**Kick-off: laser-guided screed levelling robot**

Floor-laying crews still level semi-dry sand-cement screed on their knees with a straightedge. Our dealers want a small robot that levels the loose mix to a site laser, closes the surface and moves on by itself. We plan 150 a year.

What the crews need:

- Each pass covers a strip at least 1.1 m wide, and the robot lays 70 m² an hour.
- The floor ends within 3 mm of the plane of a rotating laser. The tool pushes up to 5 kg of loose mix. It must reach 10 mm below the level the machine stands on, and lift 70 mm clear of it.
- The machine drives over screed that it has just closed, and must leave no ruts.
- It goes through a doorway 800 mm clear, and is no more than 800 mm long.
- Two people carry it up the stairs, so the target is 65 kg. Nothing may slide or drop while they tilt it up to 25 degrees with the power off.
- It runs from an earthed 230 V site socket, with up to 1,000 W for the drives.
- One emergency stop halts every motion. Motion returns only after a deliberate reset.

Wet sand and cement get everywhere, and they grind and set hard. Dealers do the repairs, so whatever wears must come off with hand tools, and a faulty motor or sensor must be replaceable without rewiring the machine.

We are a small builder of site machines, working in plate, bar and section. At this number we will not make moulds, casting patterns or press tools, and two fitters assemble every machine.

**Design reasoning**

**A wide strip from a narrow machine**

The door and the strip conflict. A fixed beam as wide as the strip won't pass 800 mm. A single slide on a beam that does pass has about 700 mm of rail. With a carriage 123 mm long that leaves 288 mm each way, so a 120 mm tool covers about 700 mm. I therefore use two stages: a fixed channel 760 mm long, a moving beam of 746 mm on it, and a head on the beam. Each stage slides 280 mm each way. The strip is 4 × 280 + 120 = 1,240 mm.

A motor for each stage would put about 3 kg and another cable on the moving beam. One belt can do both jobs. It runs over idlers at the beam's ends, dips round two idlers in the beam's middle into the channel, and passes a motor on the chassis. When the beam shifts, one lower run grows as the other shrinks, so the belt's length holds and the motor always knows where the head is. The beam floats until the head meets a rubber buffer and pushes it along.

Something must hold the beam until then. Two springs, each squeezed 3 mm at 19 N/mm, press an acetal pad on the channel with 115 N. At a friction of 0.26 that is 30 N. At 25 degrees the 5.8 kg beam pulls 24 N, so on paper the pad also holds it on the stairs. The head's 65 N ask 0.08 N m of the motor's power-off brake, whose rating must be fixed in the order.

For carrying, an M10 screw in the beam's web locks the centred beam: turned in flush with a 5 mm key, its tip enters a hole in the channel. If it is left in, the sweep's 250 N act 23.5 mm from the web. That is 5.9 N m, or 110 MPa in the thread's 8.2 mm core, against 205 MPa for 304 stainless. For work the screw stands 11.5 mm out of the web, and the head passes over it.

The sweep has to move about 21.6 kg. At 2 m/s² that takes 43 N; the pad adds 30 N and 5 kg of mix about 49 N, or 122 N in all. A 120 W motor with a 15:1 gearbox and a 24-tooth pulley is rated for 160 N at 0.4 m/s, with a 250 N peak.

Both stages run on size 15 rails with sealed blocks. At full reach the head's 155 N hangs 339 mm beyond the beam's inner blocks, which stand 118 mm from the outer ones. The outer pair takes 155 × 339 / 118 = 445 N, little against the 11 kN a block is rated for. The channel is a special aluminium extrusion, which needs a die at the supplier, and the beam a 100 × 70 × 8 angle. Both are sawn, and their rail and block seats milled, because an extruded face isn't straight enough for a rail.

**Holding the grade**

A receiver on the chassis would be simpler, but with the head 560 mm out, half a degree of chassis tilt gives 560 × sin 0.5° = 4.9 mm. That is beyond the 3 mm allowed. So the whole column rises, with tool and receiver together, and the receiver's swivel axis stands 7 mm from the rear tool's axis in plan. Beam sag and chassis tilt then fall inside the control loop.

The column weighs about 12.4 kg, or 122 N. A Tr12x3 screw rated at 500 N needs about 0.65 N m, which at 300 rpm is 20 W of a 40 W motor. The thread locks itself (lead angle 5.2°, friction angle about 8.5°), so the lift needs no brake. Travel between the solid stops is 15 mm down and 80 mm up.

For the tool I choose two spinning drums, 120 mm across. The front one runs 5 mm higher and pushes the surplus aside; the rear one takes the last 5 mm and closes the surface. A second motor would add 1.25 kg at the very front, so one 100 W motor drives the rear spindle, and a toothed belt in the arm turns the front one. The peak of 6 N m on a 19.1 mm pitch radius pulls 314 N. I take an AT5 belt, good for about 370 N.

The sweep's worst side load is 250 N at the foot of the rear drum, 95 mm below its bearings. That is 23.8 N m on the 15 mm journal, or 72 MPa, against 205 MPa for 304 stainless. At rated torque the travel belts push the front drum's foot with 2 × (375 − 90) = 570 N, which gives 155 MPa. Above that only their slip on the floor sets the limit: even at a friction of 1, the machine's 706 N would give 192 MPa. Fatigue at the journal's shoulder, drawn without a radius, must be worked out before release. Each spindle runs in two angular contact bearings behind a lip seal. The bearings sit in a milled aluminium carrier, and an acetal shell covers its sides and underside, though most of the rear bearing boss stays bare. The drums are turned acetal. The front one, which ploughs, wears a replaceable stainless sleeve.

**Riding on its own floor**

Four wheels with 50 × 20 mm contacts would press 65 kg into fresh screed at 160 kPa. Two belts 198 mm wide over a 395 mm wheelbase spread it. A polyethylene bed, flush with the rollers, backs each lower run; without it the rollers would bear most of the weight on two lines.

With the head fully out, the centre of mass moves (15.8 × 560 + 5.8 × 280) / 72 = 145 mm sideways. One belt then carries 82 %, about 580 N, at a mean of 7.4 kPa. Its front edge will see more, since the column hangs ahead.

Each belt has its own 100 W worm gear motor, so the machine steers by speed difference and stands still without power. Rated torque is 12 N m, or 375 N at the roller. Sliding on the bed at a friction of 0.25 costs about 90 N a side, or 145 N under the loaded belt with the head out. With 475 N in each run and a friction of 0.45, the rubber lagging grips to about 580 N, so the belt slips before the motor reaches its 24 N m peak.

The outer side plates hang on the cross bars, the scrapers and the axles. One bar alone, with 600 N at 102 mm, would ask 4.1 kN of its M6 screw. The joint depends on that screw being properly tightened: A2-70 at 7 N m gives about 5.8 kN, and both must go on the drawing.

**Making 150 a year**

Most plates are laser-cut aluminium, 5 to 12 mm, drilled in jigs. Covers, trays and the outer side plates are laser-cut stainless, folded where they need it. Small blocks are sawn bar with threads; rollers, axles, caps and drums are turned. The carrying frame is one 32 × 2 steel tube with six bends. Where plates must meet squarely, the butting edges are milled; the column's main joints also have dowels, one in a hole and one in a slot, so their spacing may scatter.

I buy the rails, gear motors, belts, bearings, receiver and enclosure. The spacers between paired bearings are matched to the measured web of each housing, which costs the fitters time.

**Power and cables**

The five motor bridges are limited to 39.7 A together, which is 953 W at 24 V. The fanless 1,000 W supply lies on the 5 mm deck, which cools it through a sealed window in the box's floor. The stop button opens a two-channel relay that cuts the drives' supply, shuts all bridges off and drops the brake until reset.

A drag chain lies in an S on two trays and carries one cable to the column and one to each sweep switch. Every motor and sensor cable from the chassis has its own keyed plug under the box, behind a cover.

**Assembly and service**

The tower comes first: bulkhead, then each inner plate with its drive. Front axle, rollers, belts and side plates follow, then channel, beam and sweep belt. The column is built on the bench and lowered onto its rails. Drums, covers, frame and box come last.

For a belt change the side plate draws off and the front axle slides back 14 mm. The rear scraper must also come out, because the belt's guide rib won't pass under it. The feeler switch has to come off before the column's cover. I accept both.

**Check against the brief**

- Strip: met, 1,240 mm.
- Output: to be tested. A 2.8 s sweep, a 0.65 s step of 80 mm and 0.8 s for starting and stopping give 84 m²/h.
- Grade within 3 mm: to be tested.
- 5 kg of mix: met on paper, 122 N needed of 160 N.
- Tool height: 70 mm up is met; the limit sensor trips at 72 to 76 mm, before the stop at 80 mm. Reaching 10 mm down is met on paper. The stop is at 15 mm, but over a plain lift foot its sensor would trip somewhere between 6 and 10 mm, and the lift block leaves that sensor no room to rise. So the foot's front is cut back 3 mm over its top 4.8 mm. That part is then 4 mm from the sensor, which sees 2 mm, and the rest still stops the slide. The sensor's lower edge stands 10.5 mm above what it sees and its centre 14.5 mm, so it trips between the two. The trip must be measured: it has to come after 10 mm and before the stop.
- No ruts: to be tested, above all under the front of the loaded belt, and in turns, where the belts scrub.
- Doorway: met, 760 mm with beam and head centred.
- Length: met as drawn, 798 mm from the feeler's whisker to the box's rear rib, with almost nothing to spare: the whisker must be set to a gauge.
- Mass: missed. My tally is about 72 kg, some 50 kg of it in the chassis. At least 7 kg must come out, chiefly there: inner plates, steel side plates, solid shafts and gear motors have to be worked through for weight and strength.
- Holding at 25 degrees: met on paper for the beam, 24 N against 30 N; the pad's friction needs a test when sandy. That is too thin a margin on stairs, so the lock screw must be turned in for carrying.
- Supply: met, 953 W for the drives.
- Emergency stop and reset: provided; the stopping time is to be tested.
- Wet sand and cement: open. Blocks, box and the bearings outside the column's cover are sealed, but the sweep's rails lie bare and wet cement attacks uncoated aluminium. Rail covers and a coating must be chosen.
- Tooling: no moulds, patterns or press tools, but the channel needs its die. The buyer has yet to be asked; otherwise it must be built from plate.
- Two fitters, 150 a year: not shown; the assembly hours must be added up.
- Service with hand tools and plugs: met, with the two detours above. Drums, belts and motors come off with hand tools. The drive rollers' glued lagging and the pressed bearings need a bench, so from the first delivery they are supplied ready-mounted, in four units: drive shaft with its roller, front roller, spindle carrier with both spindles, and top plate with the lead screw. Dealers swap these with hand tools, though for the carrier the column must come off its rails. The drums' motor, the lift's motor and the column's sensors end on a plug-in terminal strip under the cover. Each sweep switch has a plug at the head; without it, a new switch's cable would have to be drawn through the drag chain.

**Still to be drawn**

The model that follows doesn't have the lower weight, the rail covers or the coating yet. All three are needed before release.

design.py (build123d, millimetres) builds the pieces and their assembly, and ends with product, the parts list, where each made piece names the folder of its shop programs. Its other words: bodies: what moves as one, the first standing still; joins: how the copies of a body hold; joints: a tree, each at 0 in the pose drawn; holds_by: the pair that keeps a setting, or hand, or load; stops: copies that meet at the end of a range; couples: gears, screws, belts and cables; rolls: how it runs on the floor; cables: drawn only; order: each copy with the way it comes from, and how far; show: about six seconds of the product at work; slack: loose by nature, but captive; along: threaded on before the wire is fixed; slings: cloth or cord fast to two bodies; digs: goes into the ground; yearly: how many are made in a year; spec: the ratings, loads, sizes and flows of such a product; drives: what moves each axis; tools: tool points with their payload; unit: two parts of one bought reducer or screw. Part 1 of 5:

FILE: design.py
"""Laser-guided screed levelling robot: two travel belts, a telescopic sweep, a lifting head and two rubbing drums."""
import math
from collections import defaultdict
from typing import NamedTuple

from build123d import *


# x runs along the beam, y rearward from the front axle, z up from the floor.
# Pieces of the beam and of the head are built about the middle of their own link.
BEAM_AT, HEAD_AT = 280, 80
BEAM_STROKE, HEAD_STROKE = 280, 280  # each way from the middle
LIFT_DOWN, LIFT_UP = 15, 80

# Running gear
AXLE_Z, WHEELBASE, SHAFT_D = 35, 395, 20
TRACK_T, TRACK_W = 3, 198
V_GUIDE, GUIDE_GROOVE = (6, 4), (8, 5)  # width and height of the belt's K6 rib, and of its groove in rollers and beds
ROLLER_D, ROLLER_BORE, ROLLER_L, ROLLER_X = 64, 40, 200, 124
LAGGED_D, DRIVE_BORE, HUB_SEAT, HUB_NOSE_D, HUB_L, LAND_D = 58, 48, (50, 12), 34, 26, 22  # the rear rollers
LAGGING_L, GLUE_LINE = (ROLLER_L - GUIDE_GROOVE[0]) / 2, 0.1
INNER_X, INNER_T = 110, 12
SIDE_X, SIDE_T = 328, 5
INNER_OUT, SIDE_OUT = INNER_X + INNER_T, SIDE_X + SIDE_T
SPACER_D, SPACER_T, SHIELD_D, SHIELD_GAP = 23.5, ROLLER_X - INNER_OUT, 46, 0.5
CAP_D, CAP_FLANGE_D, CAP_FLANGE_T, CAP_L = 38, 48, 1.5, 17
CAP_X, JOURNAL_X = SIDE_X - CAP_FLANGE_T, ROLLER_X + ROLLER_L + SPACER_T  # they leave the rollers 0.5 of end float
STUB_D, STUB_L, STUB_SCREW_AT = 12, 14, 10.5  # the front axle's ends, from the cap's flange
TAKE_UP, AXLE_SLACK = 4, 14  # the front axle goes forward so far to tension a belt, and back so far to take one
NOSE_Y, NOSE_Z, FLOOR_Z, TOWER_REAR = -34, 66, 9, 424
BAR_W, BAR_H, BAR_YS, BED_T, BED_W, BED_Y = 20, 30, (100, 300), 10, 196, (40, 355)
BAR_Z, BAR_L, BAR_X, TRACK_X = TRACK_T + BED_T + BAR_H / 2, SIDE_X - INNER_OUT, (SIDE_X + INNER_OUT) / 2, ROLLER_X + ROLLER_L / 2
SCRAPER_D, SCRAPER_Y, SCRAPER_Z = 12, 414, 72.5
PAN_T, APRON_Y, APRON_Z, HATCH_Z, DRAIN_D = 1.5, 26, 83, 118, 8
PRESS, PLASTIC_PRESS, RING_PRESS, SLIP = 0.07, 0.08, 0.012, 0.02  # on diameter
AXLE_D, SLOT_PLAY = SHAFT_D - SLIP, 0.2
EDGE_BREAK = 0.3  # on cut edges that a hand meets

# DIN 6885 keys: width, length, depth of the seat in the shaft
HUB_KEY, SPROCKET_KEY, PULLEY_KEY, COUPLING_KEY, MOTOR_KEY = (6, 20, 3.5), (5, 16, 3), (5, 10, 3), (4, 12, 2.5), (3, 12, 1.8)
DOWEL_D, DOWEL_L = 5, 20
DOWEL_SLOT = (DOWEL_D + 2, DOWEL_D + SLIP)  # of two dowels one enters a reamed hole, the other a slot that points at it

# Ball bearings: bore, outside of the inner ring, outside, width
B6004, B6804, B7202, B698 = (20, 27, 42, 12), (20, 23.8, 32, 7), (15, 22.7, 35, 11), (8, 11.5, 19, 6)
ROLLER_SEAT, ARM_SEAT, LIFT_SEAT_D = (size[2] - RING_PRESS for size in (B6004, B7202, B698))
SHAFT_SEAT, SEAT_LEAD = B6804[2], 0.5  # H7: the outer rings of the drive shafts slide

# A travel drive for each belt: worm gear motor, and 06B roller chain on two equal sprockets
CHAIN_PITCH, CHAIN_PLATE, SPROCKET_TEETH, CHAIN_SPAN, CHAIN_ANGLE, CHAIN_X = 9.525, 8.2, 12, 10, 47, 101
SPROCKET_R, SPROCKET_T, SPROCKET_HUB, SPROCKET_BORE = CHAIN_PITCH / 2 / math.sin(math.pi / SPROCKET_TEETH), 5.3, (25, 18), 15
CHAIN_WAY = (0, -math.cos(math.radians(CHAIN_ANGLE)), math.sin(math.radians(CHAIN_ANGLE)))
TRAVEL_Y, TRAVEL_Z = WHEELBASE + CHAIN_SPAN * CHAIN_PITCH * CHAIN_WAY[1], AXLE_Z + CHAIN_SPAN * CHAIN_PITCH * CHAIN_WAY[2]
WORM_W, WORM_OFFSET, TRAVEL_MOTOR_END, OUTPUT_D = 66, 30, 200, 14
MOTOR_SPACER, CHAIN_TAKE_UP = (14, 28), (-2, 4)  # the gearbox stands off the plate, and slides in slots to tension the chain
WORM_X, SPROCKET_KEY_AT = INNER_X - MOTOR_SPACER[1] - WORM_W / 2, -8
HUB_KEY_X = ROLLER_X + HUB_L / 2

# Size 15 profile rails (HGR15) and their blocks (HGW15 with flanges, HGL15 without)
RAIL_W, RAIL_PITCH, RAIL_SEAT, GUIDE_H, BLOCK_L, BLOCK_CLEAR = 15, 60, 9.7, 24, 61.4, 4.3
WIDE_BLOCK, NARROW_BLOCK = (47, 30, 38, 5), (34, 26, 26, 4)  # width, holes along, holes across, thread
TALL_GUIDE_H = 28  # HGH15 blocks on the lift

RAIL_CUT, BLOCK_CUT = 1, 0.5  # seats milled into the extrusions; a rail lies against the shoulder of its seat

# Fixed channel
CHANNEL_HALF, CHANNEL_Y, CHANNEL_Z = 380, (8, 70), (84, 141)
CHANNEL_FRONT, CHANNEL_REAR, CHANNEL_FLOOR, LIP_W, LIP_T = 9, 4, 5, 24, 9
FRONT_SEAT, TOP_SEAT, CHANNEL_BED = CHANNEL_Y[0] + RAIL_CUT, CHANNEL_Z[1] - RAIL_CUT, CHANNEL_Z[0] + CHANNEL_FLOOR
FRONT_RAIL_Z, TOP_RAIL_Y, BEAM_BLOCK_X = 98, 21, 59
RAIL_STOP, RAIL_STOP_Y, STOP_BUFFER_Z = (30, 25, 25), 35, 101.5  # inside the channel
SIGHT_SLOT = (-95, 120, 70, 16)  # x, z, length, height
FLOOR_WINDOW, IDLER_TAKE_UP = (112, 19), (-4, 8)
TENSION_BLOCK, JACK_BLOCK, JACK_GAP = (16, 10, 20), (15, 12, 30), 12  # behind the channel's left idler
BULKHEAD_T, BULKHEAD_Z = 10, 184
BULKHEAD_Y = CHANNEL_Y[1]
BEAM_SENSOR_Z, BEAM_SENSOR_L = 126, 50

# Moving beam, from a 100 x 70 x 8 angle
ANGLE_T, ANGLE_H, ANGLE_W, BEAM_HALF, WEB_HALF, WEB_Z, TAB_HALF = 8, 100, 70, 373, 350, 96, 100
WEB_Y, BEAM_TOP = FRONT_SEAT - GUIDE_H + BLOCK_CUT - ANGLE_T, TOP_SEAT + GUIDE_H - BLOCK_CUT + ANGLE_T
WEB_SEAT, BLOCK_SEAT_HALF, BLOCK_SEAT_Z, BLOCK_SEAT_Y, BLOCK_SEAT_R = WEB_Y + RAIL_CUT, 92, 124, -5, 10
NOTCH_L, NOTCH_H = 50, 24
HEAD_RAIL_ZS, HEAD_BLOCK_X = (104, 152), 31
CAM_L, CAM_W, CAM_T, CAM_YS, CAM_SCREW_X, CAM_TRIP = 130, 12, 6, (-11, 20), 40, 219  # the head meets an end cam so far from the middle, on both sides
BUFFER_D, BUFFER_L, BUFFER_STUD, BUFFER_Y, BUFFER_Z = 20, 20, 10, 38, 194
# Two springs press a pad on the channel with 115 N: its 30 N of drag hold the beam while the head runs, and up to 30 degrees of tilt.
PAD, PAD_Z, PAD_SCREW_XS = (50, 12, 10), 134, (-7, 7)
SPRING_WIRE, SPRING_D, SPRING_COILS, SPRING_FREE = 1.4, 9, 4, 14.5
SPRING_L = FRONT_SEAT - PAD[1] - WEB_Y - ANGLE_T
# For carrying, an M10 screw in the web is turned in flush and enters the channel; for work it stands out so far, between the head's blocks.
LOCK_AT, LOCK_OUT, LOCK_HOLE_D = (130, 128), 11.5, 11

# Toothed belts, T5 x 10
BELT_PITCH, BELT_W, BELT_BACK, TOOTH_H, BELT_Y = 5, 10, 1, 1.2, 56
IDLER_D, IDLER_W, IDLER_SLEEVE, IDLER_STAND = 30, 14, 18, 10
END_IDLER, MID_IDLER, CHANNEL_IDLER, SNUB_IDLER = (358, 186), (19, 156), (355, 124), (35, 97)  # x, z
SWEEP_Z, SWEEP_TEETH, SWEEP_PILOT, SWEEP_PCD, SWEEP_MOTOR_L = 52, 24, 36, 50, 215
PULLEY_W, PULLEY_BOSS, FLAT = 12, 1, 1
TENSION_D, ECCENTRIC_D, ECCENTRIC_H, THROW = 30, 20, 13.5, 5  # tension roller of the two short belts
END_BLOCK, MID_BLOCK = (30, 20, 33), (56, 12, 70)
IDLER_FACE = BELT_Y - IDLER_STAND

# Head carriage
PLATE_T, BACK_HALF, BACK_Z = 10, 58, (80, 375)
BACK_REAR = WEB_SEAT - GUIDE_H
BACK_FRONT = BACK_REAR - PLATE_T
BRIDGE_X, BRIDGE_Z, BRIDGE_TAIL = 8, (185, 255), 14
CLAMP_Y, CLAMP_CAP_T, CLAMP_GROOVES, GROOVE_W, BELT_SQUEEZE = (36, 69), 8, 11, 3, 0.2  # so many grooves for each end of the belt
CLAMP_HALF, STRIKER_HALF = CLAMP_GROOVES * BELT_PITCH, END_IDLER[0] - END_BLOCK[0] / 2 - BUFFER_L - HEAD_STROKE
CLAMP_Z = END_IDLER[1] + IDLER_D / 2 + TOOTH_H
CLAMP_CAP_Z = CLAMP_Z + BELT_BACK - BELT_SQUEEZE
SWITCH_W, SWITCH_L, SWITCH_SEAT, SWITCH_HOLE_AT, SWITCH_Z = 30, 60, 21, 22, 190  # EN 50047 housing, screws 20 apart
SWITCH_X = BRIDGE_X + SWITCH_W / 2
CAM_PLACES = [*((SWITCH_X + s * (CAM_TRIP + CAM_L / 2), CAM_YS[0]) for s in (-1, 1)), (SWITCH_X - CAM_L / 2, CAM_YS[1])]  # the third ends at the head's middle
TOW_T, TOW_X, TOW_Z, TOW_SKEW = 5, (-58, -14), (312, 356), 40

# Lift
LIFT_RAIL_X, LIFT_RAIL_Z, LIFT_BLOCK_ZS = 31, (139, 375), (189, 252)
SLIDE_REAR = BACK_FRONT - TALL_GUIDE_H
SLIDE_FRONT, SLIDE_TOP, SLIDE_SHOULDER = SLIDE_REAR - PLATE_T, 392, 140
STOP_X, STOP_W, STOP_DEPTH = 50.5, 15, 12
FOOT_STEP = (3, 4.8)  # depth and height of the step in the lift foot's front, which lets the slide pass 10 down before the sensor trips
LOW_STOP_Z, TOP_STOP_Z = LIFT_BLOCK_ZS[0] - BLOCK_L / 2 - LIFT_DOWN, LIFT_BLOCK_ZS[1] + BLOCK_L / 2 + LIFT_UP
SCREW_Y, SCREW_D, SCREW_LEAD, SCREW_FOOT, JOURNAL_D = -74, 12, 3, 255, 8
NUT_W, NUT_DEPTH, NUT_Z = 26, 27, (340, 365)
TOP_T, TOP_HALF, TOP_Y, LIFT_SEAT = 12, 56, (-189, -58), 5
LIFT_SPACER = (11, TOP_T - 2 * LIFT_SEAT)  # outside, length: it lies between the screw's two inner rings
LIFT_MOTOR_Y, LIFT_MOTOR_L, LIFT_PILOT, LIFT_PCD, LIFT_TEETH = -168.5, 112, 22, 28, 14
PILOT_PLAY, LIFT_TENSION_X = 0.05, -20  # the roller draws the 260 belt in from outside
LIFT_PULLEY_Z = SLIDE_TOP + TOP_T - LIFT_SEAT + B698[3] + PULLEY_BOSS + PULLEY_W / 2
LIFT_PULLEY_TOP, LOCK_NUT = LIFT_PULLEY_Z + PULLEY_W / 2, (8, 13, 9.2)  # the nut: thread, across flats, height
SCREW_END_THREAD = (LIFT_PULLEY_TOP - 2, LIFT_PULLEY_TOP + 12)  # M8, for the lock nut on the pulley
LIFT_SENSOR_X, LIFT_SENSOR_ZS, STRIP_Z, LEAD_HOLE, SHELF_LEAD_HOLE = STOP_X, (153, 287), 366, (35, -112, 26), (42, -132, 12)
SENSOR_Y, SENSOR_L, STRIP_XS = BACK_FRONT - STOP_DEPTH - 1, 40, [6.5 * k - 35.75 for k in range(12)]

# Column cover and receiver
COVER_T, COVER_HALF, COVER_Y, COVER_Z, COVER_GAP = 1.5, 61, (-191, -58), (142, 443), 0.5
COLUMN_CAP_T, POST_D, POST_AT = 3, 12, (42, -136)
COVER_IN, ROOF_Z, FLAP_Y = COVER_HALF - COVER_T, COVER_Z[1] - COLUMN_CAP_T, COVER_Y[1] + COLUMN_CAP_T
COVER_SCREW_ZS, COVER_FRONT_SCREW_X = (162, 189, 226), 47
LOW_SCREW_YS, LOW_SCREW_Z, STAY_SCREW_YS, STAY_Z = (-156, -135), 148, (-148, -120), 340
EAR_Y, EAR_TOP, STAY = (-170, -121), 158, (10, 64, 12)  # what those screws go into
FRONT_GROMMET, TOP_GROMMET, COVER_GLAND, GROMMET_HOLE = (40, 210), (-38, -82), (35, 422), 16
ELBOW_COLLAR, ELBOW_R, ELBOW_NOSE, ELBOW_DIP = 4, 25, 22, 35  # the column's gland turns its cable to the right and down, clear of the frame
ELBOW_WAY = (math.cos(math.radians(ELBOW_DIP)), 0, -math.sin(math.radians(ELBOW_DIP)))
SWIVEL_Y, SWIVEL_ANGLE, SWIVEL_D, SWIVEL_T, SWIVEL_STUD = -128, 33, 54, 8, 15
HOLDER_T, HOLDER_W, HOLDER_Y, HOLDER_TOP = 4, 52, (-16, 16), 563
RECEIVER_T, RECEIVER_Z, KNOB_X, KNOB_Z = 26, (462, 618), 12, 548
RECEIVER_RISE, SLOT_LIP, SLOT_NUT = 60, 2.5, (14, 6, 14)  # the T-slot in the receiver's back
TONGUE_W, TONGUE_OUT, SLOT_CLEAR = 8, 2, 0.4  # the slot nut's tongue keys the receiver to its holder

# Tool arm and drums
ARM_HALF, ARM_FRONT, ARM_Z, ARM_CORNER, ARM_LID_T = 44, -309, (105, 135), 7, 4
REAR_SPINDLE_Y, FRONT_SPINDLE_Y, SPINDLE_D, STEM_D = -121, -270.5, 15, 20
SPINDLE_YS, SHELL_BOSS = (REAR_SPINDLE_Y, FRONT_SPINDLE_Y), (70, 93)  # diameter, underside
# The acetal arm is a shell round an aluminium carrier, which holds each spindle in two 7202 B bearings, back to back
CARRIER_HALF, CARRIER_FRONT, CARRIER_Z, CARRIER_CORNER, SHELL_PLAY = 34, -298, 108, 12, 0.5
BOSS_D, BOSS_Z, SEAL, WEB_D, WEB_T = 44, 89, (STEM_D, 35, 5), 29, 3
POCKET_W, POCKET_Z, ARM_TEETH, ARM_TENSION_X, TENSION_ROOM, POCKET_BAY_L = 48, 120, 24, 11, 20, 90  # the roller pushes the 420 belt out from inside
HIGH_BEARING_Z = POCKET_Z - B7202[3]
LOW_BEARING_Z = HIGH_BEARING_Z - WEB_T - B7202[3]
ARM_PULLEY_Z = POCKET_Z + PULLEY_BOSS + PULLEY_W / 2
PULLEY_TOP = ARM_PULLEY_Z + PULLEY_W / 2
SPINDLE_NUT, END_WASHER, END_SPIGOT = (25, 5), (22, 1.5), 2  # they clamp pulley and bearings, which sets the preload
DRUM_D, REAR_DRUM_TOP, REAR_DRUM_FLOOR, REAR_RECESS_D = 120, 52, 38, 100
FRONT_DRUM_Z, FRONT_DRUM_FLOOR, FRONT_RECESS_D, RIM_H, SLEEVE_D, SLEEVE_T, SLEEVE_SCREW_Z = (5, 90), 72, 92, 16, 116, 3, 62
DRUM_HUB_D, DRUM_HUB_H, DRUM_PCD, DRUM_SPIGOT, HUB_SCREW_Z = 52, 16, 37, (24, 10), 7
SHELF_Z, TOOL_PILOT, TOOL_PCD, TOOL_MOTOR_L = 184, 25, 36, 150
COUPLING_D, COUPLING_Z, COUPLING_BORE, REAR_SPINDLE_TOP, TOOL_SHAFT_D, TOOL_SHAFT_L = 30, (142, 177), 12, 157, 10, 32
FEELER_Y = -296

# Deck, trays, drag chain and carrying frame
DECK_Z, DECK_T, STEP_Z, TRAY_T = 211, 5, 202, 2
LOW_TRAY_X, LOW_TRAY_Y, LOW_TRAY_LIP, TRAY_HOLE = (-325, 125), (76, 140), 17, (34, 110, 44, 32)
HIGH_TRAY_X, HIGH_TRAY_Y, HIGH_TRAY_Z, HIGH_TRAY_TIP, HIGH_TRAY_HOLE_X = (-85, 282), 132, 275, 22, 70
SLIT_L = 22  # the cables pass the lower tray aslant, in the slits of a split grommet
HIGH_TRAY_LIP = 16  # stiffens its rear edge
LEG_TOP_X, LEG_FOOT_X = (36, 128), (60, 104)
DRAG_Y, DRAG_W, DRAG_H, DRAG_WALL, DRAG_PITCH, DRAG_TAB = 110, 36, 23, 3, 20, 22
DRAG_START, DRAG_END, DRAG_LEFT, DRAG_RIGHT, DRAG_SAG = -15, 10, (-110, 60), (220, 47), (135, 200)  # loops: x, radius
TUBE_D, TUBE_WALL, TUBE_R = 32, 2, 55
FRAME_HALF, FRAME_END, FRAME_Y, FRAME_Z = 320, 126, (15, 262), (187, 450)
STRAP_X, STRAP_W, STRAP_Y = 170, 40, (172, 352)
STRAP_T = DECK_Z - FRAME_Z[0] - TUBE_D / 2
CLAMP_D, CLAMP_T, CORD_Y, CLAMP_GAP, CLAMP_SCREW_Z, CLAMP_LAND = 72, 25, 190, 1, 25, 14
ROD_D, ROD_THREAD, ROD_TAIL = 10, 28, 16
ROD_BENDS = [(34, -52, 16), (85, 23, 60), (192, 180, 15), (16, 45, 15)]  # straight, bend, radius
ROD_START = (FRAME_HALF - TUBE_D / 2, CORD_Y, FRAME_Z[1])  # its tip stands on a bare spot of the tube, which earths it
TIE_W, TIE_T, ROD_TIES, FRAME_TIE_Z = 4.5, 1, ((2, 45), (4, 110)), 375  # on the rod: which run, and how far along it

# Control box
BOX_HALF, BOX_Y, BOX_WALL, BOX_CORNER = 190, (142, 442), 3, 10
DECK_TOP, WASHER_T, RIB_Z, LID_Z, LID_TOP = DECK_Z + DECK_T, 1, 294, 364, 384
BOX_Z = DECK_TOP + WASHER_T
BOX_FLOOR, BOX_MID, BOX_RIM, POST_REACH = BOX_Z + BOX_WALL, sum(BOX_Y) / 2, 9, 24.5
GASKET_AT, GASKET_W, GASKET_H, GASKET_GROOVE = 5, 4, 3, (4.2, 2.2)  # foam, squeezed 27 %
HINGE_X, BUTTON_HOLE = 122, 22.3
PANEL_SEAL, SEAL_SEATED = (22, 28, 1), 0.8  # under each button's bezel, squeezed 20 %
GREEN_BUTTONS = [(45, 215), (90, 215), (135, 215), (90, 290), (135, 290), (-130, 250), (-130, 300)]
SELECTORS, LAMP, STOP_BUTTON = [(-70, 300), (85, 365)], (0, 215), (0, 300)
MAIN_SWITCH, MAINS_GLAND = (375, 260), (392, 260)  # y, z
LEAD_D, MOTOR_CABLE_D, HEAD_CABLE_D, CORD_D = 5, 7, 7.5, 9
CLIP_X, CLIP_Z, CLIP_W, CLIP_WALL, CLIP_TAB_T, CLIP_REACH = 48, 250, 9, 1.5, 1, 11  # it holds the foot of the column's loop on the back plate
CLIP_R = HEAD_CABLE_D / 2 + CLIP_WALL
CLIP_Y = BACK_REAR + CLIP_R
LANES = {"head": (DRAG_Y - 8, HEAD_CABLE_D), "middle switch": (DRAG_Y + 2, LEAD_D), "end switch": (DRAG_Y + 9, LEAD_D)}  # in the drag chain: y, diameter
# Every cable of the machine plugs in under the box's floor, behind the tower's cover
POWER_SOCKETS = {name: (88 - 30 * k, 412) for k, name in enumerate(("head", "right", "sweep", "left"))}
SENSOR_SOCKETS = {name: (73 - 30 * k, 382) for k, name in enumerate(("middle switch", "end switch", "beam sensor"))}
POWER, SENSOR, SOCKET_WAY = (20, 18, 183), (16, 12, 195), ((-17, 103), (368, 427))  # thread in the floor, coupling thread, z of the cable; the deck's opening
# The drives' supply has no fan: it lies on the deck, which cools it, in a sealed window of the box's floor
SUPPLY_AT, SUPPLY_SIZE, SUPPLY_EAR = (-89, 295), (115, 240, 41), (12, 3)
SUPPLY_WAY_X, SUPPLY_WAY_Y, TAPE_W, TAPE_T = (-163, -29), (172, 418), 6, 1.5
PANEL_Z, PANEL_T, PANEL_X, PANEL_Y = 228, 2, (-24, 178), (155, 366)
PANEL_TOP = PANEL_Z + PANEL_T
BOARD_AT, BOARD_SIZE, BOARD_T, STANDOFF_L = (79, 310), (190, 110), 1.6, 10
BOARD_HOLES = [(x, y) for x in (-90, 0, 90) for y in (-50, 50)]
PLUGS = {"tool": (-72, -47), "lift": (-45, -47), "sweep": (-18, -47), "right": (20, -47), "left": (56, -47), "supply": (72, 46), "logic": (44, 47), "safety": (18, 48),
         "panel": (-25, 48), "radio": (-58, 48), "head signals": (-89, 32), "middle switch": (-89, 12), "end switch": (-89, -1), "beam sensor": (-89, -14),
         "sweep encoder": (89, 14), "right encoder": (89, -6), "left encoder": (89, -23)}  # from the board's middle; it lies with the motors' plugs to the rear
DIN_AT, DIN_L, MODULE_TOP = (78, 212), 196, 300
DIN_MODULES = {"Radio receiver": (0, 36), "Safety relay": (30, 22.5), "Logic supply": (60, 35), "Contactor": (96, 36), "Breaker": (133, 36), "Mains terminal": (162, 20)}  # x, width
EARTH_AT, BOND_AT, LUG_T, LUG_TAIL, STAR_T = (100, 162), (-157, 207), 1, 9, 0.8

X, Y, Z = (1, 0, 0), (0, 1, 0), (0, 0, 1)
LEFT, FRONT, DOWN = (-1, 0, 0), (0, -1, 0), (0, 0, -1)
BOTH = (1, -1)
THREAD_PITCH = {3: 0.5, 4: 0.7, 5: 0.8, 6: 1, 8: 1.25, 10: 1.5}
CLEARANCE = {3: 3.4, 4: 4.5, 5: 5.5, 6: 6.6, 8: 9}
SUNK_HEAD = 2.24  # ISO 10642 head, in thread diameters


# ---------------------------------------------------------------- features

class Holes(NamedTuple):
    """A row of like holes, each from its mouth along one direction."""
    points: list
    along: tuple
    d: float
    depth: float
    kind: str  # plain, sunk, reamed, tapped (through) or blind (tapped)
    fine: float = 0  # the pitch of a fine thread


def plain(points, along, d, depth):
    return Holes(list(points), along, d, depth, "plain")


def clear(points, along, size, depth):
    return plain(points, along, CLEARANCE[size], depth)


def sunk(points, along, size, depth):
    return Holes(list(points), along, size, depth, "sunk")


def tapped(points, along, size, depth, fine=0):
    return Holes(list(points), along, size, depth, "tapped", fine)


def blind(points, along, size, depth):
    return Holes(list(points), along, size, depth, "blind")


def dowelled(points, along):
    """Takes half a dowel."""
    return Holes(list(points), along, DOWEL_D, DOWEL_L / 2, "reamed")


def first_of(pair):
    """The round hole of a pair of dowels."""
    return pair._replace(points=pair.points[:1])


def dowel_slot(pair):
    """The slot for the second dowel, on the face where the pair's holes begin."""
    hole, slot = map(Vector, pair.points)
    with BuildSketch(Plane(origin=slot, x_dir=hole - slot, z_dir=pair.along)) as sketch:
        SlotOverall(*DOWEL_SLOT)
    return sketch.sketch


def hole_and_slot(*pairs):
    for pair in pairs:
        drill(first_of(pair))
        extrude(dowel_slot(pair), pair.depth, dir=pair.along, mode=Mode.SUBTRACT)


def behind(row):
    """Where a row of through holes comes out."""
    return [tuple(Vector(p) + Vector(row.along) * row.depth) for p in row.points]


def circle_of(pcd, count, start=45):
    return [(pcd / 2 * math.cos(a), pcd / 2 * math.sin(a)) for a in (math.radians(start + 360 * k / count) for k in range(count))]


def row_of(count, pitch, middle=0):
    return [middle + (k - (count - 1) / 2) * pitch for k in range(count)]


def facing(point, out, x_dir=None):
    return Plane(origin=point, x_dir=x_dir, z_dir=out).location


def drill(*rows):
    for row in rows:
        r = row.d / 2
        if row.kind == "sunk":
            bore, head = CLEARANCE[row.d] / 2, SUNK_HEAD * r
            wall = [(head, 0), (bore, bore - head), (bore, -row.depth), (0, -row.depth)]
        elif row.kind == "blind":
            pitch = THREAD_PITCH[row.d]
            core, floor = r - pitch / 2, -row.depth - 3 * pitch
            wall = [(r, 0), (r, -row.depth), (core, -row.depth), (core, floor), (0, floor - 0.6 * core)]
        elif row.kind == "reamed":
            wall = [(r, 0), (r, -row.depth - 1), (0, -row.depth - 1 - 0.6 * r)]
        else:
            wall = [(r, 0), (r, -row.depth), (0, -row.depth)]
        cutter = Solid.revolve(Face(Wire.make_polygon([(u, 0, v) for u, v in [(0, 0), *wall]])), 360, Axis.Z)
        with Locations(*[facing(p, -Vector(row.along)) for p in row.points]):
            add(cutter, mode=Mode.SUBTRACT)


def block(xs, ys, zs, mode=Mode.ADD):
    with Locations((min(xs), min(ys), min(zs))):
        Box(abs(xs[1] - xs[0]), abs(ys[1] - ys[0]), abs(zs[1] - zs[0]), align=Align.MIN, mode=mode)


def round_bar(d, start, along, length, mode=Mode.ADD):
    with Locations(facing(start, along)):
        Cylinder(d / 2, length, align=(Align.CENTER, Align.CENTER, Align.MIN), mode=mode)


def seat(d, mouth, along, depth, lead=SEAT_LEAD):
    """A flat-bottomed bore with a lead-in."""
    round_bar(d, mouth, along, depth, Mode.SUBTRACT)
    with Locations(facing(mouth, along)):
        Cone(d / 2 + lead, d / 2, lead, align=(Align.CENTER, Align.CENTER, Align.MIN), mode=Mode.SUBTRACT)


def keyseat(d, z, key):
    """In a shaft along z, on its +x side."""
    with BuildSketch(at_x(d / 2 - key[2])) as slot:
        with Locations((0, z)):
            SlotOverall(key[1], key[0], rotation=90)
    extrude(slot.sketch, key[0], mode=Mode.SUBTRACT)


def keyway_top(d, key):
    return d / 2 - key[2] + key[0] + 0.3


def keyway(d, zs, key):
    block((0, keyway_top(d, key)), (-key[0] / 2, key[0] / 2), zs, Mode.SUBTRACT)


def rounded_rectangle(plane, us, vs, radius):
    with BuildSketch(plane) as sketch:
        with Locations((sum(us) / 2, sum(vs) / 2)):
            RectangleRounded(us[1] - us[0], vs[1] - vs[0], radius)
    return sketch.sketch


def turned(outside, inside=()):
    """Revolves (diameter, z) points about z; both lists rise, and the axis closes what the bore leaves."""
    low, high = outside[0][1], outside[-1][1]
    bore = list(inside) or [(0, low), (0, high)]
    bore = [(0, low)] * (bore[0][1] > low) + bore + [(0, high)] * (bore[-1][1] < high)
    with BuildSketch(Plane.XZ) as section:
        Polygon(*[(d / 2, z) for d, z in [*outside, *bore[::-1]]], align=None)
    revolve(section.sketch, Axis.Z)


def chamfered(d, low, high, c=0.5):
    """A plain diameter with both ends broken; a negative c opens a bore's mouths."""
    return [(d - 2 * c, low), (d, low + abs(c)), (d, high - abs(c)), (d - 2 * c, high)]


def journalled(d, low, high, journals, c=0.5, press=RING_PRESS):
    """A shaft that is a slip fit all along, but for the journals on which bearings are pressed."""
    ends = chamfered(d - SLIP, low, high, c)
    steps = [point for a, b in journals for point in ((d - SLIP, a - 0.5), (d + press, a), (d + press, b), (d - SLIP, b + 0.5))]
    return [*ends[:2], *steps, *ends[2:]]


def outline(plane, corners):
    """A sketch through (u, v) or (u, v, corner radius)."""
    with BuildSketch(plane) as sketch:
        Polygon(*[c[:2] for c in corners], align=None)
        for u, v, radius in (c for c in corners if len(c) == 3):
            fillet(sketch.vertices().sort_by_distance((u, v, 0))[0], radius)
    return sketch.sketch


def mirrored(half):
    return half + [(-corner[0], *corner[1:]) for corner in half[::-1]]


def folded(plane, corners, t):
    """The section of a sheet whose outer face runs anticlockwise through the corners, bent at an inner radius of t."""
    points = [Vector(*c) for c in corners]
    normals = [Vector(0, 0, 1).cross((b - a).normalized()) for a, b in zip(points, points[1:])]
    inner = [p + (a + b) * (t / (1 + a.dot(b))) for p, a, b in zip(points, [normals[0], *normals], [*normals, normals[-1]])]
    face = lambda line, r: [(p.X, p.Y, r) if 0 < k < len(line) - 1 else (p.X, p.Y) for k, p in enumerate(line)]
    return outline(plane, face(points, 2 * t) + face(inner, t)[::-1])


def break_rim(sheet, t, size):
    """Breaks both corners of the cut edge round a sheet; 0 leaves it as the laser does."""
    across = lambda edge: abs(edge.length - t) < 0.001
    rim = [face for face in sheet.faces() if any(map(across, face.edges()))]
    if size:
        chamfer([edge for face in rim for edge in face.edges() if not across(edge)], size)


def break_ends(section, size):
    """Breaks the edges round both sawn ends of a section that lies along x; 0 leaves them as the saw does."""
    first, *_, last = section.faces().sort_by(Axis.X)
    if size:
        chamfer([*first.edges(), *last.edges()], size)


def at_x(x):
    return Plane.YZ.offset(x)


def at_y(y):
    return Plane.XZ.offset(-y)


def at_z(z):
    return Plane.XY.offset(z)


class Run(NamedTuple):
    """A straight (radius 0) or an arc of a belt's or chain's path."""
    start: Vector
    heading: float
    length: float
    radius: float

    def at(self, s, left=0.0):
        turn = self.heading + (s / self.radius if self.radius else 0)
        normal = lambda a: Vector(-math.sin(a), math.cos(a))
        ahead = (normal(self.heading) - normal(turn)) * self.radius if self.radius else Vector(math.cos(turn), math.sin(turn)) * s
        return self.start + ahead + normal(turn) * left, turn

    def edge(self, left=0.0):
        points = [self.at(self.length * f, left)[0] for f in (0, 0.5, 1)]
        return Edge.make_three_point_arc(*points) if self.radius else Edge.make_line(points[0], points[2])


def wrap(wheels, closed=True):
    """The path round wheels (u, v, radius): anticlockwise where the radius is positive, clockwise where it is negative."""
    straights = []
    for (u0, v0, r0), (u1, v1, r1) in zip(wheels, wheels[1:] + wheels[:closed]):
        span = math.hypot(u1 - u0, v1 - v0)
        heading = math.atan2(v1 - v0, u1 - u0) - math.asin((r1 - r0) / span)
        straights.append(Run(Vector(u0 + r0 * math.sin(heading), v0 - r0 * math.cos(heading)), heading, math.sqrt(span**2 - (r1 - r0) ** 2), 0))
    path = []
    for this, after, wheel in zip(straights, straights[1:] + straights[:1], wheels[1:] + wheels[:1]):
        path.append(this)
        if wheel[2]:
            turn = (after.heading - this.heading) * math.copysign(1, wheel[2]) % math.tau
            path.append(Run(this.at(this.length)[0], this.heading, turn * abs(wheel[2]), wheel[2]))
    return path


def station(path, s, left=0.0):
    for run in path:
        if s <= run.length or run is path[-1]:
            return run.at(s, left)
        s -= run.length


def length_of(path):
    return sum(run.length for run in path)


def band(path, half):
    """The face that lies half to each side of a path."""
    sides = [[run.edge(left) for run in path] for left in (half, -half)]
    if (sides[0][0] @ 0 - sides[0][-1] @ 1).length < 1e-6:
        return Face(Wire(sides[1]), [Wire(sides[0])])
    return Face(Wire([*sides[0], *sides[1], *(Edge.make_line(sides[0][k] @ -k, sides[1][k] @ -k) for k in (0, -1))]))


def pulley_r(teeth):
    return teeth * BELT_PITCH / math.tau - 0.42


# ---------------------------------------------------------------- hole patterns

RAIL_XS, CHANNEL_RAIL_XS = row_of(12, RAIL_PITCH), row_of(13, RAIL_PITCH)
LIFT_RAIL_HOLE_ZS = row_of(4, RAIL_PITCH, sum(LIFT_RAIL_Z) / 2)
BEAM_BLOCK_XS = [x for side in BOTH for x in row_of(2, WIDE_BLOCK[1], side * BEAM_BLOCK_X)]
TRACK_TIES = [*((y, BAR_Z) for y in BAR_YS), (SCRAPER_Y, SCRAPER_Z)]
BULKHEAD_SCREW_ZS = (30, 110, 170)
WORM_SCREWS = [(y, z) for y in (-26, 26) for z in (-24, 36)]
INNER_MID = INNER_X + INNER_T / 2

CHANNEL_FEET = sunk([(s * INNER_MID, y, CHANNEL_BED) for s in BOTH for y in (39, 57)], DOWN, 6, CHANNEL_FLOOR)
PAN_FLOOR = clear([(s * INNER_MID, y, FLOOR_Z - PAN_T) for s in BOTH for y in (50, 200, 350)], Z, 5, PAN_T)
PAN_REAR, HATCH_SCREWS = (clear([(s * INNER_MID, TOWER_REAR + PAN_T, z) for s in BOTH for z in zs], FRONT, 5, PAN_T) for zs in ((105,), (131, 195)))
PAN_DRAINS = plain([(x, y, FLOOR_Z) for x in (-CHAIN_X, 0, CHAIN_X) for y in (BELT_Y, WHEELBASE)], DOWN, DRAIN_D, PAN_T)
DECK_FEET = sunk([(s * INNER_MID, y, DECK_TOP) for s in BOTH for y in row_of(3, 115, 283)], DOWN, 5, DECK_T)
DECK_STRAPS = sunk([(s * STRAP_X, y, DECK_TOP) for s in BOTH for y in (182, 232, 292, 342)], DOWN, 5, DECK_T)
TRAY_FEET = clear([(s * INNER_MID, y, STEP_Z + TRAY_T) for s in BOTH for y in (86, 134)], DOWN, 4, TRAY_T)
BOX_FEET = clear([*((s * x, y, BOX_FLOOR) for s in BOTH for x, y in ((132, 160), (175, 411))), *((-14, y, BOX_FLOOR) for y in (200, 345))], DOWN, 5, BOX_WALL)
BOND_SCREW = clear([(*BOND_AT, DECK_TOP)], DOWN, 5, DECK_T)
SUPPLY_SCREWS = clear([(SUPPLY_AT[0] + x, SUPPLY_AT[1] + y, DECK_TOP + SUPPLY_EAR[1]) for x in (-48, 48) for y in row_of(2, SUPPLY_SIZE[1] - SUPPLY_EAR[0])], DOWN, 4, SUPPLY_EAR[1])


def inner_plate_screws(side):
    """Track bars, bulkhead, jack screw, scraper."""
    inside, outside, out, back = side * INNER_X, side * INNER_OUT, (side, 0, 0), (-side, 0, 0)
    return [clear([(inside, y, BAR_Z) for y in BAR_YS], out, 6, INNER_T),
            clear([(outside, BULKHEAD_Y + BULKHEAD_T / 2, z) for z in BULKHEAD_SCREW_ZS], back, 5, INNER_T),
            clear([(side * INNER_MID, NOSE_Y, AXLE_Z)], Y, 6, -NOSE_Y - SHAFT_D / 4),
            clear([(inside, SCRAPER_Y, SCRAPER_Z)], out, 6, INNER_T)]


def worm_screws(side):
    return clear([(side * INNER_OUT, TRAVEL_Y + y, TRAVEL_Z + z) for y, z in WORM_SCREWS], (-side, 0, 0), 6, INNER_T)


def inner_plate_holes(side):
    edge = lambda row, size, depth: blind([p for p in behind(row) if p[0] * side > 0], row.along, size, depth)
    return [*inner_plate_screws(side), edge(CHANNEL_FEET, 6, 17), *(edge(row, 5, 10) for row in (PAN_FLOOR, PAN_REAR, HATCH_SCREWS)), edge(DECK_FEET, 5, 17), edge(TRAY_FEET, 4, 10)]


def side_plate_holes(side):
    return [sunk([(side * SIDE_OUT, y, z) for y, z in TRACK_TIES], (-side, 0, 0), 6, SIDE_T)]


def tie_ends():
    return [blind([(s * BAR_L / 2, 0, 0)], (-s, 0, 0), 6, 17) for s in BOTH]


BED_SCREW_XS = (-65, 65)
BED_HOLES = [sunk([(x, y, 0) for x in BED_SCREW_XS for y in BAR_YS], Z, 5, BED_T)]
TRACK_BAR_HOLES = [*tie_ends(), blind([(TRACK_X - BAR_X + x, 0, -BAR_H / 2) for x in BED_SCREW_XS], Z, 5, 12)]
AXLE_HOLES = [tapped([(0, -SHAFT_D / 2, s * INNER_MID) for s in BOTH], Y, 6, SHAFT_D)]
AXLE_CAP_HOLES = [tapped([((CAP_D + PLASTIC_PRESS) / 2, 0, STUB_SCREW_AT)], LEFT, 6, (CAP_D - STUB_D) / 2 - TAKE_UP + 1)]
SWEEP_MOTOR_SCREWS = clear([(x, BULKHEAD_Y, SWEEP_Z + z) for x, z in circle_of(SWEEP_PCD, 4)], Y, 5, BULKHEAD_T)
SNUB_SCREWS = clear([(s * SNUB_IDLER[0], BULKHEAD_Y + BULKHEAD_T, SNUB_IDLER[1]) for s in BOTH], FRONT, 6, BULKHEAD_T)
BEAM_SENSOR_THREAD = tapped([(0, BULKHEAD_Y + BULKHEAD_T, BEAM_SENSOR_Z)], FRONT, 8, BULKHEAD_T, fine=1)
BULKHEAD_HOLES = [SWEEP_MOTOR_SCREWS, SNUB_SCREWS, BEAM_SENSOR_THREAD, *(blind(behind(inner_plate_screws(s)[1]), (-s, 0, 0), 5, 10) for s in BOTH)]
RAIL_STOP_X = BEAM_STROKE + MID_BLOCK[0] / 2 + BUFFER_L + RAIL_STOP[0] / 2
RAIL_STOP_FEET = [(8, y) for y in (-7, 7)]
RAIL_STOP_SCREWS = clear([(s * (RAIL_STOP_X + x), RAIL_STOP_Y + y, CHANNEL_Z[0]) for s in BOTH for x, y in RAIL_STOP_FEET], Z, 5, CHANNEL_FLOOR)
RAIL_STOP_HOLES = [tapped([(x, y, -RAIL_STOP[2] / 2) for x, y in RAIL_STOP_FEET], Z, 5, RAIL_STOP[2]), blind([(-RAIL_STOP[0] / 2, BUFFER_Y - RAIL_STOP_Y, 0)], X, 6, BUFFER_STUD + 1)]
TENSION_SCREW = clear([(-CHANNEL_IDLER[0], CHANNEL_Y[1] + TENSION_BLOCK[1], CHANNEL_IDLER[1])], FRONT, 6, TENSION_BLOCK[1])
TENSION_FACE = TENSION_BLOCK[0] / 2 - CHANNEL_IDLER[0]
JACK_XS, JACK_Y = (TENSION_FACE + JACK_GAP, TENSION_FACE + JACK_GAP + JACK_BLOCK[0]), CHANNEL_Y[1] + JACK_BLOCK[1] / 2
JACK_SCREWS = clear([(sum(JACK_XS) / 2, CHANNEL_Y[1] + JACK_BLOCK[1], z) for z in row_of(2, 16, CHANNEL_IDLER[1])], FRONT, 4, JACK_BLOCK[1])
JACK_NUTS = clear(behind(JACK_SCREWS), FRONT, 4, CHANNEL_REAR)
JACK_BLOCK_HOLES = [JACK_SCREWS, tapped([(JACK_XS[1], JACK_Y, CHANNEL_IDLER[1])], LEFT, 5, JACK_BLOCK[0])]
RIGHT_IDLER_SCREW = clear([(CHANNEL_IDLER[0], CHANNEL_Y[1], CHANNEL_IDLER[1])], FRONT, 6, CHANNEL_REAR)
CHANNEL_HOLES = [CHANNEL_FEET, RAIL_STOP_SCREWS, RIGHT_IDLER_SCREW, JACK_NUTS,
                 tapped([(x, FRONT_SEAT, FRONT_RAIL_Z) for x in CHANNEL_RAIL_XS], Y, 4, CHANNEL_FRONT - RAIL_CUT),
                 tapped([(x, TOP_RAIL_Y, TOP_SEAT) for x in CHANNEL_RAIL_XS], DOWN, 4, LIP_T - RAIL_CUT),
                 clear(behind(SNUB_SCREWS), FRONT, 6, CHANNEL_REAR), clear(behind(BEAM_SENSOR_THREAD), FRONT, 8, CHANNEL_REAR),
                 plain([(LOCK_AT[0], FRONT_SEAT, LOCK_AT[1])], Y, LOCK_HOLE_D, CHANNEL_FRONT)]

BEAM_FRONT_SCREWS = clear([(x, WEB_Y, z) for x in BEAM_BLOCK_XS for z in row_of(2, WIDE_BLOCK[2], FRONT_RAIL_Z)], Y, 5, ANGLE_T)
BEAM_TOP_SCREWS = clear([(x, y, BEAM_TOP) for x in BEAM_BLOCK_XS for y in row_of(2, WIDE_BLOCK[2], TOP_RAIL_Y)], DOWN, 5, ANGLE_T)
END_BLOCK_Y, MID_BLOCK_Y = IDLER_FACE - END_BLOCK[1] / 2, IDLER_FACE - MID_BLOCK[1] / 2
END_BLOCK_FEET = [(x, END_BLOCK_Y - 3) for x in (-9, 9)]
END_BLOCK_SCREWS = clear([(s * END_IDLER[0] + x, y, BEAM_TOP - ANGLE_T) for s in BOTH for x, y in END_BLOCK_FEET], Z, 6, ANGLE_T)
MID_BLOCK_SCREWS = clear([(x, MID_BLOCK_Y, BEAM_TOP) for x in (-7, 7)], DOWN, 5, ANGLE_T)
PAD_SCREWS = tapped([(x, WEB_Y, PAD_Z) for x in PAD_SCREW_XS], Y, 5, ANGLE_T)  # their ends guide the springs and the pad
PAD_HOLES = [clear([(x, FRONT_SEAT - PAD[1], PAD_Z) for x in PAD_SCREW_XS], Y, 5, PAD[1])]
LOCK_SCREW = tapped([(LOCK_AT[0], WEB_Y, LOCK_AT[1])], Y, 10, ANGLE_T)
CAM_HOLES = [sunk([(s * CAM_SCREW_X, 0, CAM_T) for s in BOTH], DOWN, 4, CAM_T)]
BEAM_HOLES = [BEAM_FRONT_SCREWS, BEAM_TOP_SCREWS, MID_BLOCK_SCREWS, PAD_SCREWS, LOCK_SCREW, clear(behind(END_BLOCK_SCREWS), DOWN, 6, ANGLE_T),
              tapped([(x, WEB_SEAT, z) for x in RAIL_XS for z in HEAD_RAIL_ZS], Y, 4, ANGLE_T - RAIL_CUT),
              tapped([(x + s * CAM_SCREW_X, y, BEAM_TOP) for x, y in CAM_PLACES for s in BOTH], DOWN, 4, ANGLE_T)]
END_BLOCK_HOLES = [clear([(0, IDLER_FACE - END_BLOCK[1], END_IDLER[1])], Y, 6, END_BLOCK[1]), blind([(x, y, BEAM_TOP) for x, y in END_BLOCK_FEET], Z, 6, 13.5),
                   *(blind([(s * END_BLOCK[0] / 2, BUFFER_Y, BUFFER_Z)], (-s, 0, 0), 6, BUFFER_STUD + 0.5) for s in BOTH)]
MID_BLOCK_HOLES = [clear([(s * MID_IDLER[0], IDLER_FACE - MID_BLOCK[1], MID_IDLER[1]) for s in BOTH], Y, 6, MID_BLOCK[1]), blind(behind(MID_BLOCK_SCREWS), DOWN, 5, 10)]

block_holes = lambda x, z: [(u, w) for u in row_of(2, NARROW_BLOCK[1], x) for w in row_of(2, NARROW_BLOCK[2], z)]
BRIDGE_MID, SLIDE_MID = BRIDGE_X - PLATE_T / 2, SLIDE_REAR - PLATE_T / 2
CARRIAGE_SCREWS = sunk([(x, BACK_FRONT, z) for s in BOTH for rail in HEAD_RAIL_ZS for x, z in block_holes(s * HEAD_BLOCK_X, rail)], Y, 4, PLATE_T)
BRIDGE_SCREWS = sunk([(BRIDGE_MID, BACK_FRONT, z) for z in row_of(3, 24, sum(BRIDGE_Z) / 2)], Y, 5, PLATE_T)
FOOT_SCREW_ZS, TOP_STOP_MID = (104, 128), (TOP_STOP_Z + BACK_Z[1]) / 2
FOOT_SCREWS = sunk([(0, BACK_FRONT - STOP_DEPTH, z) for z in FOOT_SCREW_ZS], Y, 5, STOP_DEPTH)
TOP_STOP_SCREWS = clear([(s * STOP_X, BACK_REAR, TOP_STOP_MID) for s in BOTH], FRONT, 5, PLATE_T)
NUT_SCREWS = clear([(x, BACK_REAR, z) for x in (-8, 8) for z in row_of(2, 13, sum(NUT_Z) / 2)], FRONT, 4, PLATE_T)
TOW_SCREWS = clear([(x, BACK_REAR + TOW_T, 325) for x in (-50, -20)], FRONT, 5, TOW_T)
CLIP_SCREW = clear([(CLIP_X, BACK_REAR + CLIP_TAB_T, CLIP_Z - CLIP_REACH)], FRONT, 4, CLIP_TAB_T)
BACK_PLATE_HOLES = [CARRIAGE_SCREWS, BRIDGE_SCREWS, TOP_STOP_SCREWS, NUT_SCREWS, tapped(behind(TOW_SCREWS), FRONT, 5, PLATE_T), tapped(behind(CLIP_SCREW), FRONT, 4, PLATE_T),
                    tapped([(s * STOP_X, BACK_FRONT, z) for s in BOTH for z in FOOT_SCREW_ZS], Y, 5, PLATE_T),
                    tapped([(s * LIFT_RAIL_X, BACK_FRONT, z) for s in BOTH for z in LIFT_RAIL_HOLE_ZS], Y, 4, PLATE_T)]
TOP_STOP_HOLES = [tapped([(0, BACK_FRONT, TOP_STOP_MID)], FRONT, 5, STOP_DEPTH)]
BRIDGE_TAIL_Z = CLAMP_CAP_Z + CLAMP_CAP_T
TAIL_SCREWS = clear([(BRIDGE_MID, y, BRIDGE_TAIL_Z + BRIDGE_TAIL) for y in (48, 62)], DOWN, 5, BRIDGE_TAIL)
SWITCH_HOLES = [(x, SWITCH_L - SWITCH_HOLE_AT) for x in (-10, 10)]

BRIDGE_HOLES = [TAIL_SCREWS, blind(behind(BRIDGE_SCREWS), Y, 5, 12), tapped([(BRIDGE_X, y + u, SWITCH_Z + v) for y in CAM_YS for u, v in SWITCH_HOLES], LEFT, 4, PLATE_T)]
CLAMP_SCREWS = clear([(x, y, BRIDGE_TAIL_Z) for x in (-34, 34) for y in (BELT_Y - 9, BELT_Y + 9)], DOWN, 4, CLAMP_CAP_T)
CLAMP_CAP_HOLES = [CLAMP_SCREWS, tapped(behind(TAIL_SCREWS), DOWN, 5, CLAMP_CAP_T)]
CLAMP_BAR_HOLES = [tapped([(x, y, CLAMP_Z) for x, y, _ in CLAMP_SCREWS.points], DOWN, 4, PLATE_T)]

SHELF_MID = SHELF_Z + PLATE_T / 2
LIFT_BLOCK_SCREWS = sunk([(x, SLIDE_FRONT, z) for s in BOTH for mid in LIFT_BLOCK_ZS for x, z in block_holes(s * LIFT_RAIL_X, mid)], Y, 4, PLATE_T)
ARM_SCREWS = clear([(s * 28, SLIDE_REAR, z) for s in BOTH for z in (114, 129)], FRONT, 6, PLATE_T)
ARM_DOWELS, SHELF_DOWELS = (plain([(s * x, SLIDE_REAR, z) for s in BOTH], FRONT, DOWEL_D, PLATE_T)._replace(kind="reamed") for x, z in ((17, 114), (LIFT_RAIL_X, SHELF_MID)))
TOP_DOWELS = plain([(s * 22, SLIDE_MID, SLIDE_TOP + TOP_T) for s in BOTH], DOWN, DOWEL_D, TOP_T)._replace(kind="reamed")
SHELF_SCREWS = clear([(s * 7, SLIDE_REAR, SHELF_MID) for s in BOTH], FRONT, 5, PLATE_T)
TOP_SCREWS = clear([(s * 40, SLIDE_MID, SLIDE_TOP + TOP_T) for s in BOTH], DOWN, 5, TOP_T)
COVER_SIDES = [clear([(s * COVER_HALF, SLIDE_MID, z) for z in COVER_SCREW_ZS], (-s, 0, 0), 4, COVER_T) for s in BOTH]
COVER_FRONT = clear([(s * COVER_FRONT_SCREW_X, COVER_Y[0], SHELF_MID) for s in BOTH], Y, 4, COVER_T)
COVER_LOW = [clear([(s * COVER_HALF, y, LOW_SCREW_Z) for y in LOW_SCREW_YS], (-s, 0, 0), 4, COVER_T) for s in BOTH]
COVER_STAY = clear([(-COVER_HALF, y, STAY_Z) for y in STAY_SCREW_YS], X, 4, COVER_T)
COVER_HOLES = [*COVER_SIDES, *COVER_LOW, COVER_STAY, COVER_FRONT]
STAY_SCREW = clear([(STAY[0] / 2 - COVER_IN, SLIDE_REAR, STAY_Z)], FRONT, 4, PLATE_T)
STAY_HOLES = [blind(behind(STAY_SCREW), FRONT, 4, 11), tapped(behind(COVER_STAY), X, 4, STAY[0])]
STRIP_SCREWS = clear([(s * 46, SLIDE_FRONT - 3, STRIP_Z) for s in BOTH], Y, 4, 3)
SLIDE_PLATE_HOLES = [LIFT_BLOCK_SCREWS, ARM_SCREWS, SHELF_SCREWS, STAY_SCREW, dowelled(behind(TOP_DOWELS), DOWN),
                     blind(behind(TOP_SCREWS), DOWN, 5, 10), tapped(behind(STRIP_SCREWS), Y, 4, PLATE_T),
                     tapped([(LIFT_SENSOR_X * s, SLIDE_FRONT, z) for s, z in zip(BOTH, LIFT_SENSOR_ZS)], Y, 8, PLATE_T, fine=1),
                     *(blind(behind(row), row.along, 4, 8) for row in COVER_SIDES)]
TOOL_MOTOR_SCREWS = clear([(x, REAR_SPINDLE_Y + y, SHELF_Z) for x, y in circle_of(TOOL_PCD, 4)], Z, 4, PLATE_T)
SHELF_HOLES = [TOOL_MOTOR_SCREWS, blind(behind(SHELF_SCREWS), FRONT, 5, 11.5), dowelled(behind(SHELF_DOWELS), FRONT), blind(behind(COVER_FRONT), Y, 4, 8)]
LIFT_MOTOR_SCREWS = clear([(x, LIFT_MOTOR_Y + y, SLIDE_TOP + TOP_T) for x, y in circle_of(LIFT_PCD, 4)], DOWN, 3, TOP_T)
POST_SCREWS = clear([(s * POST_AT[0], POST_AT[1], SLIDE_TOP) for s in BOTH], Z, 4, TOP_T)
ROOF_SCREWS = clear([(x, y, COVER_Z[1]) for x, y, _ in POST_SCREWS.points], DOWN, 4, COLUMN_CAP_T)
FLAP_SCREWS = clear([(s * 40, FLAP_Y, SLIDE_TOP + TOP_T / 2) for s in BOTH], FRONT, 4, COLUMN_CAP_T)
POST_Z = (SLIDE_TOP + TOP_T, ROOF_Z)
POST_HOLES = [blind([(0, 0, z)], way, 4, 10) for z, way in zip(POST_Z, (Z, DOWN))]
ARM_TENSION, LIFT_TENSION = (ARM_TENSION_X, sum(SPINDLE_YS) / 2, POCKET_Z), (LIFT_TENSION_X, (SCREW_Y + LIFT_MOTOR_Y) / 2, SLIDE_TOP + TOP_T)
ECCENTRIC_SCREW = clear([(0, -THROW, ECCENTRIC_H - 5)], DOWN, 5, ECCENTRIC_H - 5)  # at half its throw
tension_thread = lambda x, y, z: tapped([(x, y - THROW, z)], DOWN, 5, 12)
TOP_PLATE_HOLES = [TOP_SCREWS, POST_SCREWS, tension_thread(*LIFT_TENSION), blind(behind(FLAP_SCREWS), FRONT, 4, 9)]
ARM_LID_TOP = ARM_Z[1] + ARM_LID_T
ARM_LID_SCREWS = clear([(s * x, y, ARM_LID_TOP) for s in BOTH for x, y in ((37, ARM_FRONT + 7), (39, -203))], DOWN, 4, ARM_LID_T)
ARM_LID_HOLES = [tapped([(u, FEELER_Y + v, ARM_LID_TOP) for u, v in SWITCH_HOLES], DOWN, 4, ARM_LID_T), *(tapped(behind(row), row.along, 4, ARM_LID_T) for row in COVER_LOW)]
SHELL_SCREWS = sunk([(s * 28, y, ARM_Z[0]) for s in BOTH for y in (-150, -228)], Z, 4, CARRIER_Z - ARM_Z[0])
ARM_HOLES = [blind(behind(ARM_LID_SCREWS), DOWN, 4, 10), SHELL_SCREWS]
CARRIER_HOLES = [tension_thread(*ARM_TENSION), blind(behind(SHELL_SCREWS), Z, 4, 8.1), blind(behind(ARM_SCREWS), FRONT, 6, 17), dowelled(behind(ARM_DOWELS), FRONT)]
DRUM_SCREWS = sunk([(x, y, DRUM_HUB_H) for x, y in circle_of(DRUM_PCD, 3, 60)], DOWN, 5, DRUM_HUB_H)
DRUM_HUB_HOLES = [DRUM_SCREWS, tapped([(DRUM_HUB_D / 2, 0, HUB_SCREW_Z)], LEFT, 8, DRUM_HUB_D / 2)]
SLEEVE_SCREWS = [clear([(u * SLEEVE_D / 2, v * SLEEVE_D / 2, SLEEVE_SCREW_Z)], (-u, -v, 0), 6, SLEEVE_T + 1) for u, v in circle_of(2, 4, 0)]


def drum_holes(floor, recess):
    """Threads for the hub, and a way through the rim for the set screw's key."""
    return [blind([(x, y, floor) for x, y, _ in DRUM_SCREWS.points], DOWN, 5, 15), plain([(DRUM_D / 2, 0, floor + HUB_SCREW_Z)], LEFT, 8, (DRUM_D - recess) / 2 + 1)]


REAR_DRUM_HOLES = drum_holes(REAR_DRUM_FLOOR, REAR_RECESS_D)
FRONT_DRUM_HOLES = [*drum_holes(FRONT_DRUM_FLOOR, FRONT_RECESS_D), *(blind([tuple(Vector(row.points[0]) + Vector(row.along) * SLEEVE_T)], row.along, 6, 19) for row in SLEEVE_SCREWS)]
HOLDER_Z = COVER_Z[1] + SWIVEL_T
HOLDER_SCREWS = clear([(s * 16, 4, HOLDER_Z + HOLDER_T) for s in BOTH], DOWN, 4, HOLDER_T)
SWIVEL_HOLES = [tapped(behind(HOLDER_SCREWS), DOWN, 4, SWIVEL_T)]

LEG_SCREWS = clear([(x, LOW_TRAY_Y[0] - TRAY_T, STEP_Z - 8) for x in row_of(2, 26, sum(LEG_FOOT_X) / 2)], Y, 4, TRAY_T)
DRAG_LOW_Z, DRAG_SCREW_YS = STEP_Z + TRAY_T, row_of(2, 22, DRAG_Y)
DRAG_FIXED = clear([(DRAG_START + DRAG_TAB / 2, y, DRAG_LOW_Z + 2) for y in DRAG_SCREW_YS], DOWN, 4, 2)
DRAG_TOWED = clear([(DRAG_END - DRAG_TAB / 2, y, TOW_Z[1] + 2) for y in DRAG_SCREW_YS], DOWN, 4, 2)
LEG_NUTS, DRAG_NUTS = (clear(behind(row), row.along, 4, TRAY_T) for row in (LEG_SCREWS, DRAG_FIXED))
TOW_HOLES = [tapped([(x - HEAD_AT, y, z) for x, y, z in behind(DRAG_TOWED)], DOWN, 4, TOW_T)]
DECK_HOLES = [DECK_FEET, DECK_STRAPS, BOND_SCREW, tapped([(x, y, DECK_TOP) for x, y, _ in BOX_FEET.points], DOWN, 5, DECK_T), tapped(behind(SUPPLY_SCREWS), DOWN, 4, DECK_T)]
STRAP_HOLES = [tapped([(x + STRAP_X, y, z) for x, y, z in behind(DECK_STRAPS) + behind(BOND_SCREW) if x < 0], DOWN, 5, STRAP_T)]  # the left one takes the earth screw
CORD_CLAMP_SCREW = clear([(-CLAMP_LAND, 0, CLAMP_SCREW_Z)], X, 5, CLAMP_LAND - CLAMP_GAP / 2)
CORD_CLAMP_HOLES = [CORD_CLAMP_SCREW, tapped([(-CLAMP_GAP / 2, 0, -CLAMP_SCREW_Z)], LEFT, 5, CLAMP_D / 2 - 7), tapped([(-CLAMP_D / 2, 0, 0)], X, ROD_D, (CLAMP_D - TUBE_D) / 2 + 1)]
LID_SCREWS = clear([(s * (BOX_HALF - 15), y, LID_Z + 10) for s in BOTH for y in (BOX_Y[0] + 15, BOX_Y[1] - 15)], DOWN, 5, 10)
PANEL_SCREWS = clear([(x, y, PANEL_TOP) for x, y in ((0, 162), (145, 162), (20, 335), (140, 335))], DOWN, 4, PANEL_T)
